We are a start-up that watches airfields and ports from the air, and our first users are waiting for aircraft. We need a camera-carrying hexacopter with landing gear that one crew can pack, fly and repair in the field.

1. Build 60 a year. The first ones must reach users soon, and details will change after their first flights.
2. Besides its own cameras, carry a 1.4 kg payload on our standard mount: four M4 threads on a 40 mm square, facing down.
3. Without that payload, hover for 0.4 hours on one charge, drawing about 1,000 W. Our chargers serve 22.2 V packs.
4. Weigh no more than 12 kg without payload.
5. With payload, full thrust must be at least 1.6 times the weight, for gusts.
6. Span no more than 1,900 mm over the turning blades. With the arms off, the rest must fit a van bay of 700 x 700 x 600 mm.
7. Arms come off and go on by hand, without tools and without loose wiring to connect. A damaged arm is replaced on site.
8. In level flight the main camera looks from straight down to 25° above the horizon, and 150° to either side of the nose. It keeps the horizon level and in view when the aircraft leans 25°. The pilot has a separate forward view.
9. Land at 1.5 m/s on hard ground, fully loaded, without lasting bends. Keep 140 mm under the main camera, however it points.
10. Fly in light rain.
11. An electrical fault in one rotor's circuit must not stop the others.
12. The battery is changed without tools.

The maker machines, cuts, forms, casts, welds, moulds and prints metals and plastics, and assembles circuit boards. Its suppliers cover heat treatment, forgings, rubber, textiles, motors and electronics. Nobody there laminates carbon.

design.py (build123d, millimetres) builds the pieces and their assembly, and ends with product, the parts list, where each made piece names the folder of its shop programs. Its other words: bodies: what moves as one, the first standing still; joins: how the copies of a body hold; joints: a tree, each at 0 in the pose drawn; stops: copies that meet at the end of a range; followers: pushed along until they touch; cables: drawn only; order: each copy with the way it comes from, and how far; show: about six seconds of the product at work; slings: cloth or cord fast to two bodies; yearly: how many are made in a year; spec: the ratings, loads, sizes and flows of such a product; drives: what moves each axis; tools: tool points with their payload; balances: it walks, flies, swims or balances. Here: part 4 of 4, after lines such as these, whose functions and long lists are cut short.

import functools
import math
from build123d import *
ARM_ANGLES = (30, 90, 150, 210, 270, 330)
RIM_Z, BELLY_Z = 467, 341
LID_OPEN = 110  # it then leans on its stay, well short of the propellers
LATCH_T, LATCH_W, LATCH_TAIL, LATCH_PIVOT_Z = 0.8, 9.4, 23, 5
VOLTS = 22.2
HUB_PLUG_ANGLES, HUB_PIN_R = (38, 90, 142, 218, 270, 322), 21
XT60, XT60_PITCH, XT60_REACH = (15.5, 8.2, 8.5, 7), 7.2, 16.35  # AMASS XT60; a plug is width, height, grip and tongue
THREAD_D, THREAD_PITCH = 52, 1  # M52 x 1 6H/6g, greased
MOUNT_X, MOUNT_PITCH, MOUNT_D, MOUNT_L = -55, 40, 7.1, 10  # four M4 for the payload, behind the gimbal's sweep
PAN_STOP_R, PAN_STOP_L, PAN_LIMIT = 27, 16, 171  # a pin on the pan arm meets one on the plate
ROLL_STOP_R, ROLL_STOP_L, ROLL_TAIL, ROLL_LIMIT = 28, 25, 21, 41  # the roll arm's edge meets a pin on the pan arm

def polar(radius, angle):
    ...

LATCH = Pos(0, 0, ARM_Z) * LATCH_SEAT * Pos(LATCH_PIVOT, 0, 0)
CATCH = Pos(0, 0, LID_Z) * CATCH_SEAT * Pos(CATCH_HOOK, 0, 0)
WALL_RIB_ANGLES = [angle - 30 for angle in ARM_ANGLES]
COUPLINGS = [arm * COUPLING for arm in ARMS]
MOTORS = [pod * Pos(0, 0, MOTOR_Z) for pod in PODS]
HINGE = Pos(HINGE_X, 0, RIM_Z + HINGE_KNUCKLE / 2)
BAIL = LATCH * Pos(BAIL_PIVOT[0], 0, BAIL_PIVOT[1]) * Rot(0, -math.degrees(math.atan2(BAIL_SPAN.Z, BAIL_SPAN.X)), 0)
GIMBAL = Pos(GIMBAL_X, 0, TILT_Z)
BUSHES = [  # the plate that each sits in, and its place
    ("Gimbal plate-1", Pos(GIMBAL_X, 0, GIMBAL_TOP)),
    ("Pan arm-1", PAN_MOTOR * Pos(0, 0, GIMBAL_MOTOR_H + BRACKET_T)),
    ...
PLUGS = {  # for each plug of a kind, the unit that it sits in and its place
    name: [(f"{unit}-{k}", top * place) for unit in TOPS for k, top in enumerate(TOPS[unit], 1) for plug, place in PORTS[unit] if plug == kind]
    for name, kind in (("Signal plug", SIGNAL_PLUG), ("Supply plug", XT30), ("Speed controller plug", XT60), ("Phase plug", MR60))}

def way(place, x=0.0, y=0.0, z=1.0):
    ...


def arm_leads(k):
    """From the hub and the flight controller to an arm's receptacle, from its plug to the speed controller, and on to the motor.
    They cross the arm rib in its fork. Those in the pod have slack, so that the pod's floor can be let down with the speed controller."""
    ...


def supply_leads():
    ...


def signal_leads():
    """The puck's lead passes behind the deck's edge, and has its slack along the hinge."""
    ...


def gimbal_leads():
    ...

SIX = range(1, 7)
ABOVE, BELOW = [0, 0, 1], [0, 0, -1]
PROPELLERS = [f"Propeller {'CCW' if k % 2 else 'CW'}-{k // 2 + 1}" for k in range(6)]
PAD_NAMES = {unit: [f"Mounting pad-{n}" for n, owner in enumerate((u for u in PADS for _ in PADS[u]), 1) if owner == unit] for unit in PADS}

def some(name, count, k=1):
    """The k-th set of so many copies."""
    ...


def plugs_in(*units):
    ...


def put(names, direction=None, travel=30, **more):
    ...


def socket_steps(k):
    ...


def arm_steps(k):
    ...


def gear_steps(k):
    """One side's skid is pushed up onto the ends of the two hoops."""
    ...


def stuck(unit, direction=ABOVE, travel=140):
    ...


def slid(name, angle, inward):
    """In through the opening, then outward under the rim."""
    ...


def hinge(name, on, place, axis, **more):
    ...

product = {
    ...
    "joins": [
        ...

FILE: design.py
        *[join for k in SIX for join in (
            [f"Key pin-{k}", f"Socket-{k}", "press"], [f"Carrier pin-{2 * k - 1}", f"Socket-{k}", "press"], [f"Carrier pin-{2 * k}", f"Spigot-{k}", "press"],
            [f"Plug carrier-{2 * k - 1}", f"Socket-{k}", "glue"], [f"Arm receptacle-{k}", f"Plug carrier-{2 * k - 1}", "snap"],
            [f"Plug carrier-{2 * k}", f"Spigot-{k}", "glue"], [f"Arm plug-{k}", f"Plug carrier-{2 * k}", "snap"], [f"Cuff-{k}", f"Spigot-{k}", "glue"],
            [f"Arm tube-{k}", f"Cuff-{k}", "glue"], [f"Pod-{k}", f"Arm tube-{k}", "glue"], [f"Cross pin-{k}", f"Pod-{k}", "press"],
            [f"Arm label-{2 * k - 1}", "Body shell-1", "glue"], [f"Arm label-{2 * k}", f"Cuff-{k}", "glue"],
            [f"Tube bung-{k}", f"Arm tube-{k}", "press"], [f"Hub socket-{k}", "Power hub-1", "solder"])],
        *[[insert, f"Pod-{k}", "press"] for k in SIX for insert in some("Pod insert", 4, k)],  # melted in with a hot tip
        *[join for k, leg in enumerate((2, 1, 1, 2), 1) for join in (
            [f"Tee-{k}", f"Leg-{leg}", "clamp"], [f"Tee-{k}", f"Skid-{(k + 1) // 2}", "clamp"], [f"Sleeve-{k}", f"Skid-{(k + 1) // 2}", "press"],
            [f"End cap-{k}", f"Skid-{(k + 1) // 2}", "glue"], [f"Sleeve tie-{k}", f"Sleeve-{k}", "tie"])],
        *[[clamp, f"Leg-{k}", "clamp"] for j, k in enumerate((1, 2, 1, 2), 1) for clamp in some("Leg clamp", 2, j)],
        *[[pad, unit, "glue"] for unit, pads in PAD_NAMES.items() for pad in pads],
        *[[pad, "Deck-1", "glue"] for pad in some("Battery pad", 2)],
        *[[pad, base, "glue"] for base, units in (
            ("Floor plate-1", ("Flight controller-1", "Video transmitter-1", "Power module-1", "Receiver-1")), ("Cradle-1", ("Attitude sensor-1",)),
            ("Lid ring-1", ("Satellite puck-1",)), ("Gimbal plate-1", ("Gimbal controller-1",))) for unit in units for pad in PAD_NAMES[unit]],
        *[[strap, "Battery-1", "tie"] for strap in some("Battery strap", 2)],
        *[[f"Lead bush-{k}", plate, "press"] for k, (plate, _) in enumerate(BUSHES, 1)],  # they snap in by barbs that are not drawn
        *[[f"Hub plug-{k}", f"Hub socket-{k}", "press"] for k in SIX], ["Battery plug-1", "Battery socket-1", "press"],  # their sprung contacts grip, and a hand parts them
        # rain enters the pods: the speed controllers' sockets are packed full of dielectric grease, and the backs of their plugs are potted in neutral-cure silicone
        *[[f"{name}-{n}", unit, "press"] for name, plugs in PLUGS.items() for n, (unit, _) in enumerate(plugs, 1)],
        ["Payload plug-1", "Payload socket-1", "press"],  # locked by its own threaded ring
    ],
    "joints": [
        *[hinge(f"rotor {k}", "frame", MOTORS[k - 1], ABOVE) for k in SIX],
        *[hinge(f"collar {k}", "frame", COUPLINGS[k - 1], way(COUPLINGS[k - 1]), type="screw", pitch=THREAD_PITCH, range=[0, 1800], comes_out=True,
                holds_by=[f"Collar ring-{k}", f"Spigot-{k}"]) for k in SIX],
        hinge("lever", "frame", LATCH * Pos(0, 0, LATCH_PIVOT_Z), way(LATCH, 0, 1, 0), range=[0, 165], holds_by=["Latch bail-1", "Latch catch-1"]),  # 2 mm past centre, against the gasket
        hinge("bail", "lever", BAIL, way(LATCH, 0, -1, 0), range=[0, 200]),
        hinge("lid", "frame", HINGE, [0, -1, 0], range=[0, LID_OPEN], after={"lever": 100, "bail": 160}, holds_by="hand"),  # the lever is thrown fully to unhook the bail, then let back
        hinge("pan", "frame", GIMBAL, ABOVE, range=[-PAN_LIMIT, PAN_LIMIT]),
        hinge("roll", "pan", GIMBAL, [1, 0, 0], range=[-ROLL_LIMIT, ROLL_LIMIT]),
        hinge("tilt", "roll", GIMBAL, [0, 1, 0], range=[-30, 90]),
    ],
    "stops": [
        {"joint": joint, "at": side * limit, "between": pair}
        for joint, limit, pair in (("pan", PAN_LIMIT, ["Pan stop-2", "Pan stop-1"]), ("roll", ROLL_LIMIT, ["Roll arm-1", "Roll stop-1"])) for side in (-1, 1)
    ] + [{"joint": "lever", "at": 0, "between": ["Latch lever-1", "Latch base-1"]}],
    "slings": [["Lid stay-1", "frame", "lid"]],
    "followers": [{"joint": "bail", "between": ["Latch bail-1", "Latch catch-1", "Lid-1"], "toward": -1}],  # it lies there by its weight, and a finger lifts it off
    "drives": [  # a rotor hovers at 3800 rpm and 0.37 N m, and gives 34 N at 5400 rpm and 0.74 N m
        *[{"joint": f"rotor {k}", "by": [f"Motor stator-{k}", f"Motor magnet ring-{k}"], "rated": 0.7, "peak": 1.0, "speed": 32400} for k in SIX],
        {"joint": "pan", "by": ["Gimbal motor case-1", "Gimbal motor rotor-1"], "rated": 0.12, "peak": 0.2, "speed": 120},
        {"joint": "roll", "by": ["Gimbal motor case-2", "Gimbal motor rotor-2"], "rated": 0.12, "peak": 0.2, "speed": 120},
        {"joint": "tilt", "by": ["Tilt motor case-1", "Tilt motor rotor-1"], "rated": 0.1, "peak": 0.15, "speed": 120},
    ],
    "tools": [{"on": "Belly plate-1", "at": [MOUNT_X, 0, BELLY_Z - MOUNT_L], "payload_kg": 1.4}],
    # Supply rails
    #   22.2 V: battery, 150 A anti-spark plug (the hard stop), 8 AWG pair, power hub; 50 A in hover, 135 A for seconds at full thrust
    #     each branch has its own fuse on the hub and the trunk has none, so that a fault stops one motor and not all six
    #   22.2 V, 8 A an arm in hover, 22 A at full thrust, 30 A peak: 40 A hub fuse, XT60, 14 AWG pair, coupling plug, XT60, 40 A speed controller, MR60, three phase leads, motor
    #   5 V, 3 A: hub fuse, XT30, power module, flight controller, which feeds the receiver, satellite puck, safety switch and buzzer
    #   22.2 V, 0.4 A: hub fuse, XT30, video transmitter
    #   22.2 V, 2 A: hub fuse, XT30, payload socket, braided harness, gimbal controller; its 12 V feeds three gimbal motors and both cameras
    # Signals
    #   each speed controller: a CAN pair from the flight controller through the coupling plug; it reports its current, and the six are summed to the charge used
    #   the pack's voltage: power module; the rotors have no brake or encoder
    #   gimbal motors and their encoders: one lead each from the gimbal controller, through the hollow shafts; the attitude sensor and the camera share the tilt motor's
    #   both cameras: gimbal controller, harness, video transmitter
    #   receiver and video transmitter: one coaxial lead each to an aerial under the belly
    #   safety switch and the receiver's kill command: the flight controller stops all six speed controllers, which also stop if its messages cease
    # The small keyed plugs on the gimbal's own leads are not drawn
    "cables": [*supply_leads(), *[cable for k in range(6) for cable in arm_leads(k)], *signal_leads(), *gimbal_leads()],
    "order": [
        put("Body shell-1"), put("Hinge fixed leaf-1", ABOVE), put(some("Hinge screw", 2), ABOVE),
        *[put(some(name, 2), path=[[0, 0, -6], [30, 0, 0], [0, 0, 30]]) for name in ("Sealing washer", "Hinge nut")],
        put(["Latch base-1", "Latch lever-1", "Latch bail-1"], way(LATCH)),
        *[put(names, path=[way(LATCH, z=-10), [-50, 0, 0], [0, 0, 60]]) for names in (some("Sealing washer", 2, 2), some("Latch nut", 2))],
        *[step for k in SIX for step in socket_steps(k)],
        *[slid(f"Arm rib-{k}", ARM_ANGLES[k - 1], 150) for k in SIX], *[slid(f"Wall rib-{k}", WALL_RIB_ANGLES[k - 1], 14) for k in SIX],
        {"group": "floor", "steps": [put("Floor plate-1"), put(some("Hub spacer", 4), ABOVE)]}, put("@floor", ABOVE, 140),
        put("Vent-1", ABOVE, 140), put("Vent nut-1", BELOW), put("Payload socket-1", ABOVE, 140), put("Payload nut-1", BELOW), put("Safety switch-1", BELOW), put("Switch nut-1", ABOVE, 140),
        put("Buzzer-1", BELOW), put("Buzzer nut-1", ABOVE, 140), put(some("Aerial socket", 2), ABOVE, 140), put(some("Aerial nut", 2), BELOW),
        {"group": "belly plate", "steps": [
            put("Belly plate-1"), put(some("Clamp nut", 16) + some("Payload standoff", 4), ABOVE), put("Lead bush-7", BELOW),
            *[put([*some("Damper plate", 2, k), f"Damper rubber-{k}"], BELOW) for k in range(1, 5)], put(some("Damper top screw", 4), ABOVE),
            put("Nose camera-1", ABOVE), put(some("Nose camera screw", 2), BELOW)]},
        put("@belly plate", BELOW, 60), put(some("Belly bolt", 4), BELOW), put(some("Deck pillar", 4), ABOVE, 140),
        put(some("Leg", 2), BELOW), put(some("Leg clamp", 8), BELOW), put(some("Clamp screw", 16), BELOW), *gear_steps(1), *gear_steps(2),
        {"group": "hub", "steps": [put("Power hub-1"), put(some("Hub socket", 6), ABOVE)]}, put("@hub", ABOVE, 140), put(some("Hub screw", 4), ABOVE, 140),
        *[put(f"Hub plug-{k}", path=[[*polar(XT60[3] + 1, HUB_PLUG_ANGLES[k - 1]), 0], [0, 0, 140]]) for k in SIX],
        *[step for unit in ("Flight controller-1", "Video transmitter-1", "Power module-1", "Receiver-1") for step in stuck(unit)],
        put(plugs_in("Flight controller-1", "Video transmitter-1", "Power module-1", "Receiver-1", "Payload socket-1"), ABOVE, 140),
        {"group": "support", "steps": [put("Deck support-2"), put(some("Battery socket nut", 2), BELOW)]}, put("@support", ABOVE, 100), put("Deck support-1", ABOVE, 100),
        put("Battery socket-1", ABOVE, 100), put(some("Battery socket screw", 2), ABOVE, 100),
        *[step for k in SIX for step in arm_steps(k)],
        {"group": "pan arm", "steps": [put("Pan arm-1"), put("Pan stop-2", BELOW), put("Roll stop-1", [-1, 0, 0])]},
        {"group": "gimbal", "steps": [
            put("Gimbal plate-1"), put(["Lead bush-1", "Pan stop-1"], ABOVE), put(["Gimbal motor case-1", "Gimbal motor rotor-1"], BELOW), put(some("Gimbal case screw", 4), ABOVE), *stuck("Gimbal controller-1", travel=30),
            put("@pan arm", BELOW), put(some("Gimbal rotor screw", 4), BELOW), put("Lead bush-2", BELOW), put(some("Lead bush", 2, 2), [-1, 0, 0]),
            put(["Gimbal motor case-2", "Gimbal motor rotor-2"], [1, 0, 0], 120), put(some("Gimbal case screw", 4, 2), [-1, 0, 0]), put("Roll arm-1", BELOW, 60), put(some("Gimbal rotor screw", 4, 2), [1, 0, 0], 100),
            put("Lead bush-5", [1, 0, 0], 100), put("Lead bush-6", [0, 1, 0], 80),
            put(["Tilt motor case-1", "Tilt motor rotor-1"], [0, -1, 0]), put(some("Gimbal case screw", 4, 3), [0, 1, 0], 80), put("Cradle-1", [0, 1, 0], 80), put(some("Gimbal rotor screw", 4, 3), [0, 1, 0], 80),
            put("Camera-1", [1, 0, 0], 80), put(some("Camera screw", 2), BELOW), *stuck("Attitude sensor-1", BELOW, 30)]},
        put("@gimbal", BELOW, 60), put(some("Damper screw", 4), BELOW), put("Payload plug-1", BELOW), put(["Control aerial-1", "Video aerial-1"], BELOW),
        {"group": "deck", "steps": [put("Deck-1"), put(some("Battery pad", 2), ABOVE), put("Battery-1", ABOVE), put(some("Battery strap", 2), in_place="threaded")]},
        put("@deck", ABOVE, 100), put(some("Deck screw", 4), ABOVE, 100), put("Battery plug-1", ABOVE, 100),
        put("Lid gasket-1", ABOVE),
        {"group": "lid ring", "steps": [
            put("Lid ring-1"), put("Hinge moving leaf-1", BELOW), put(some("Lid ring screw", 2), BELOW), put(some("Hinge nut", 2, 2), ABOVE), *stuck("Satellite puck-1", travel=30)]},
        {"group": "lid", "steps": [
            put("Lid-1"), put("Latch catch-1", way(CATCH)), put(some("Catch screw", 2), way(CATCH)), put(some("Sealing washer", 2, 3), way(CATCH, z=-1)),
            put(some("Catch nut", 2), way(CATCH, z=-1)), put("@lid ring", BELOW)]},
        put("@lid", ABOVE, 60, aside={"Latch bail-1": way(LATCH, z=20)}), put("Hinge pin-1", [0, -1, 0], 50), put("Hinge clip-1", ABOVE),
        put("Lid stay-1", in_place="tied"),
        *[step for k in SIX for step in (put(PROPELLERS[k - 1], ABOVE), put(some("Propeller screw", 2, k), ABOVE))],
    ],
    "show": [
        {"move": {**{f"rotor {k}": turn * (-1) ** k for k in SIX}, "pan": pan, "roll": roll, "tilt": tilt}, "seconds": 1.5, "steady": True}
        for turn, pan, roll, tilt in ((720, 0, 0, 60), (1800, -110, 20, 35), (2880, 90, -20, 80), (3600, 0, 0, 0))
    ],
    "spec": {
        "grams": 10500,
        "volts": VOLTS, "watts": 1100, "run_hours": 0.4,
        "loads": [{"on": "Motor base-1", "newtons": 35, "way": ABOVE}, {"on": "Payload standoff-4", "newtons": 14, "way": BELOW}],  # a rotor's full thrust; the payload
    },
}
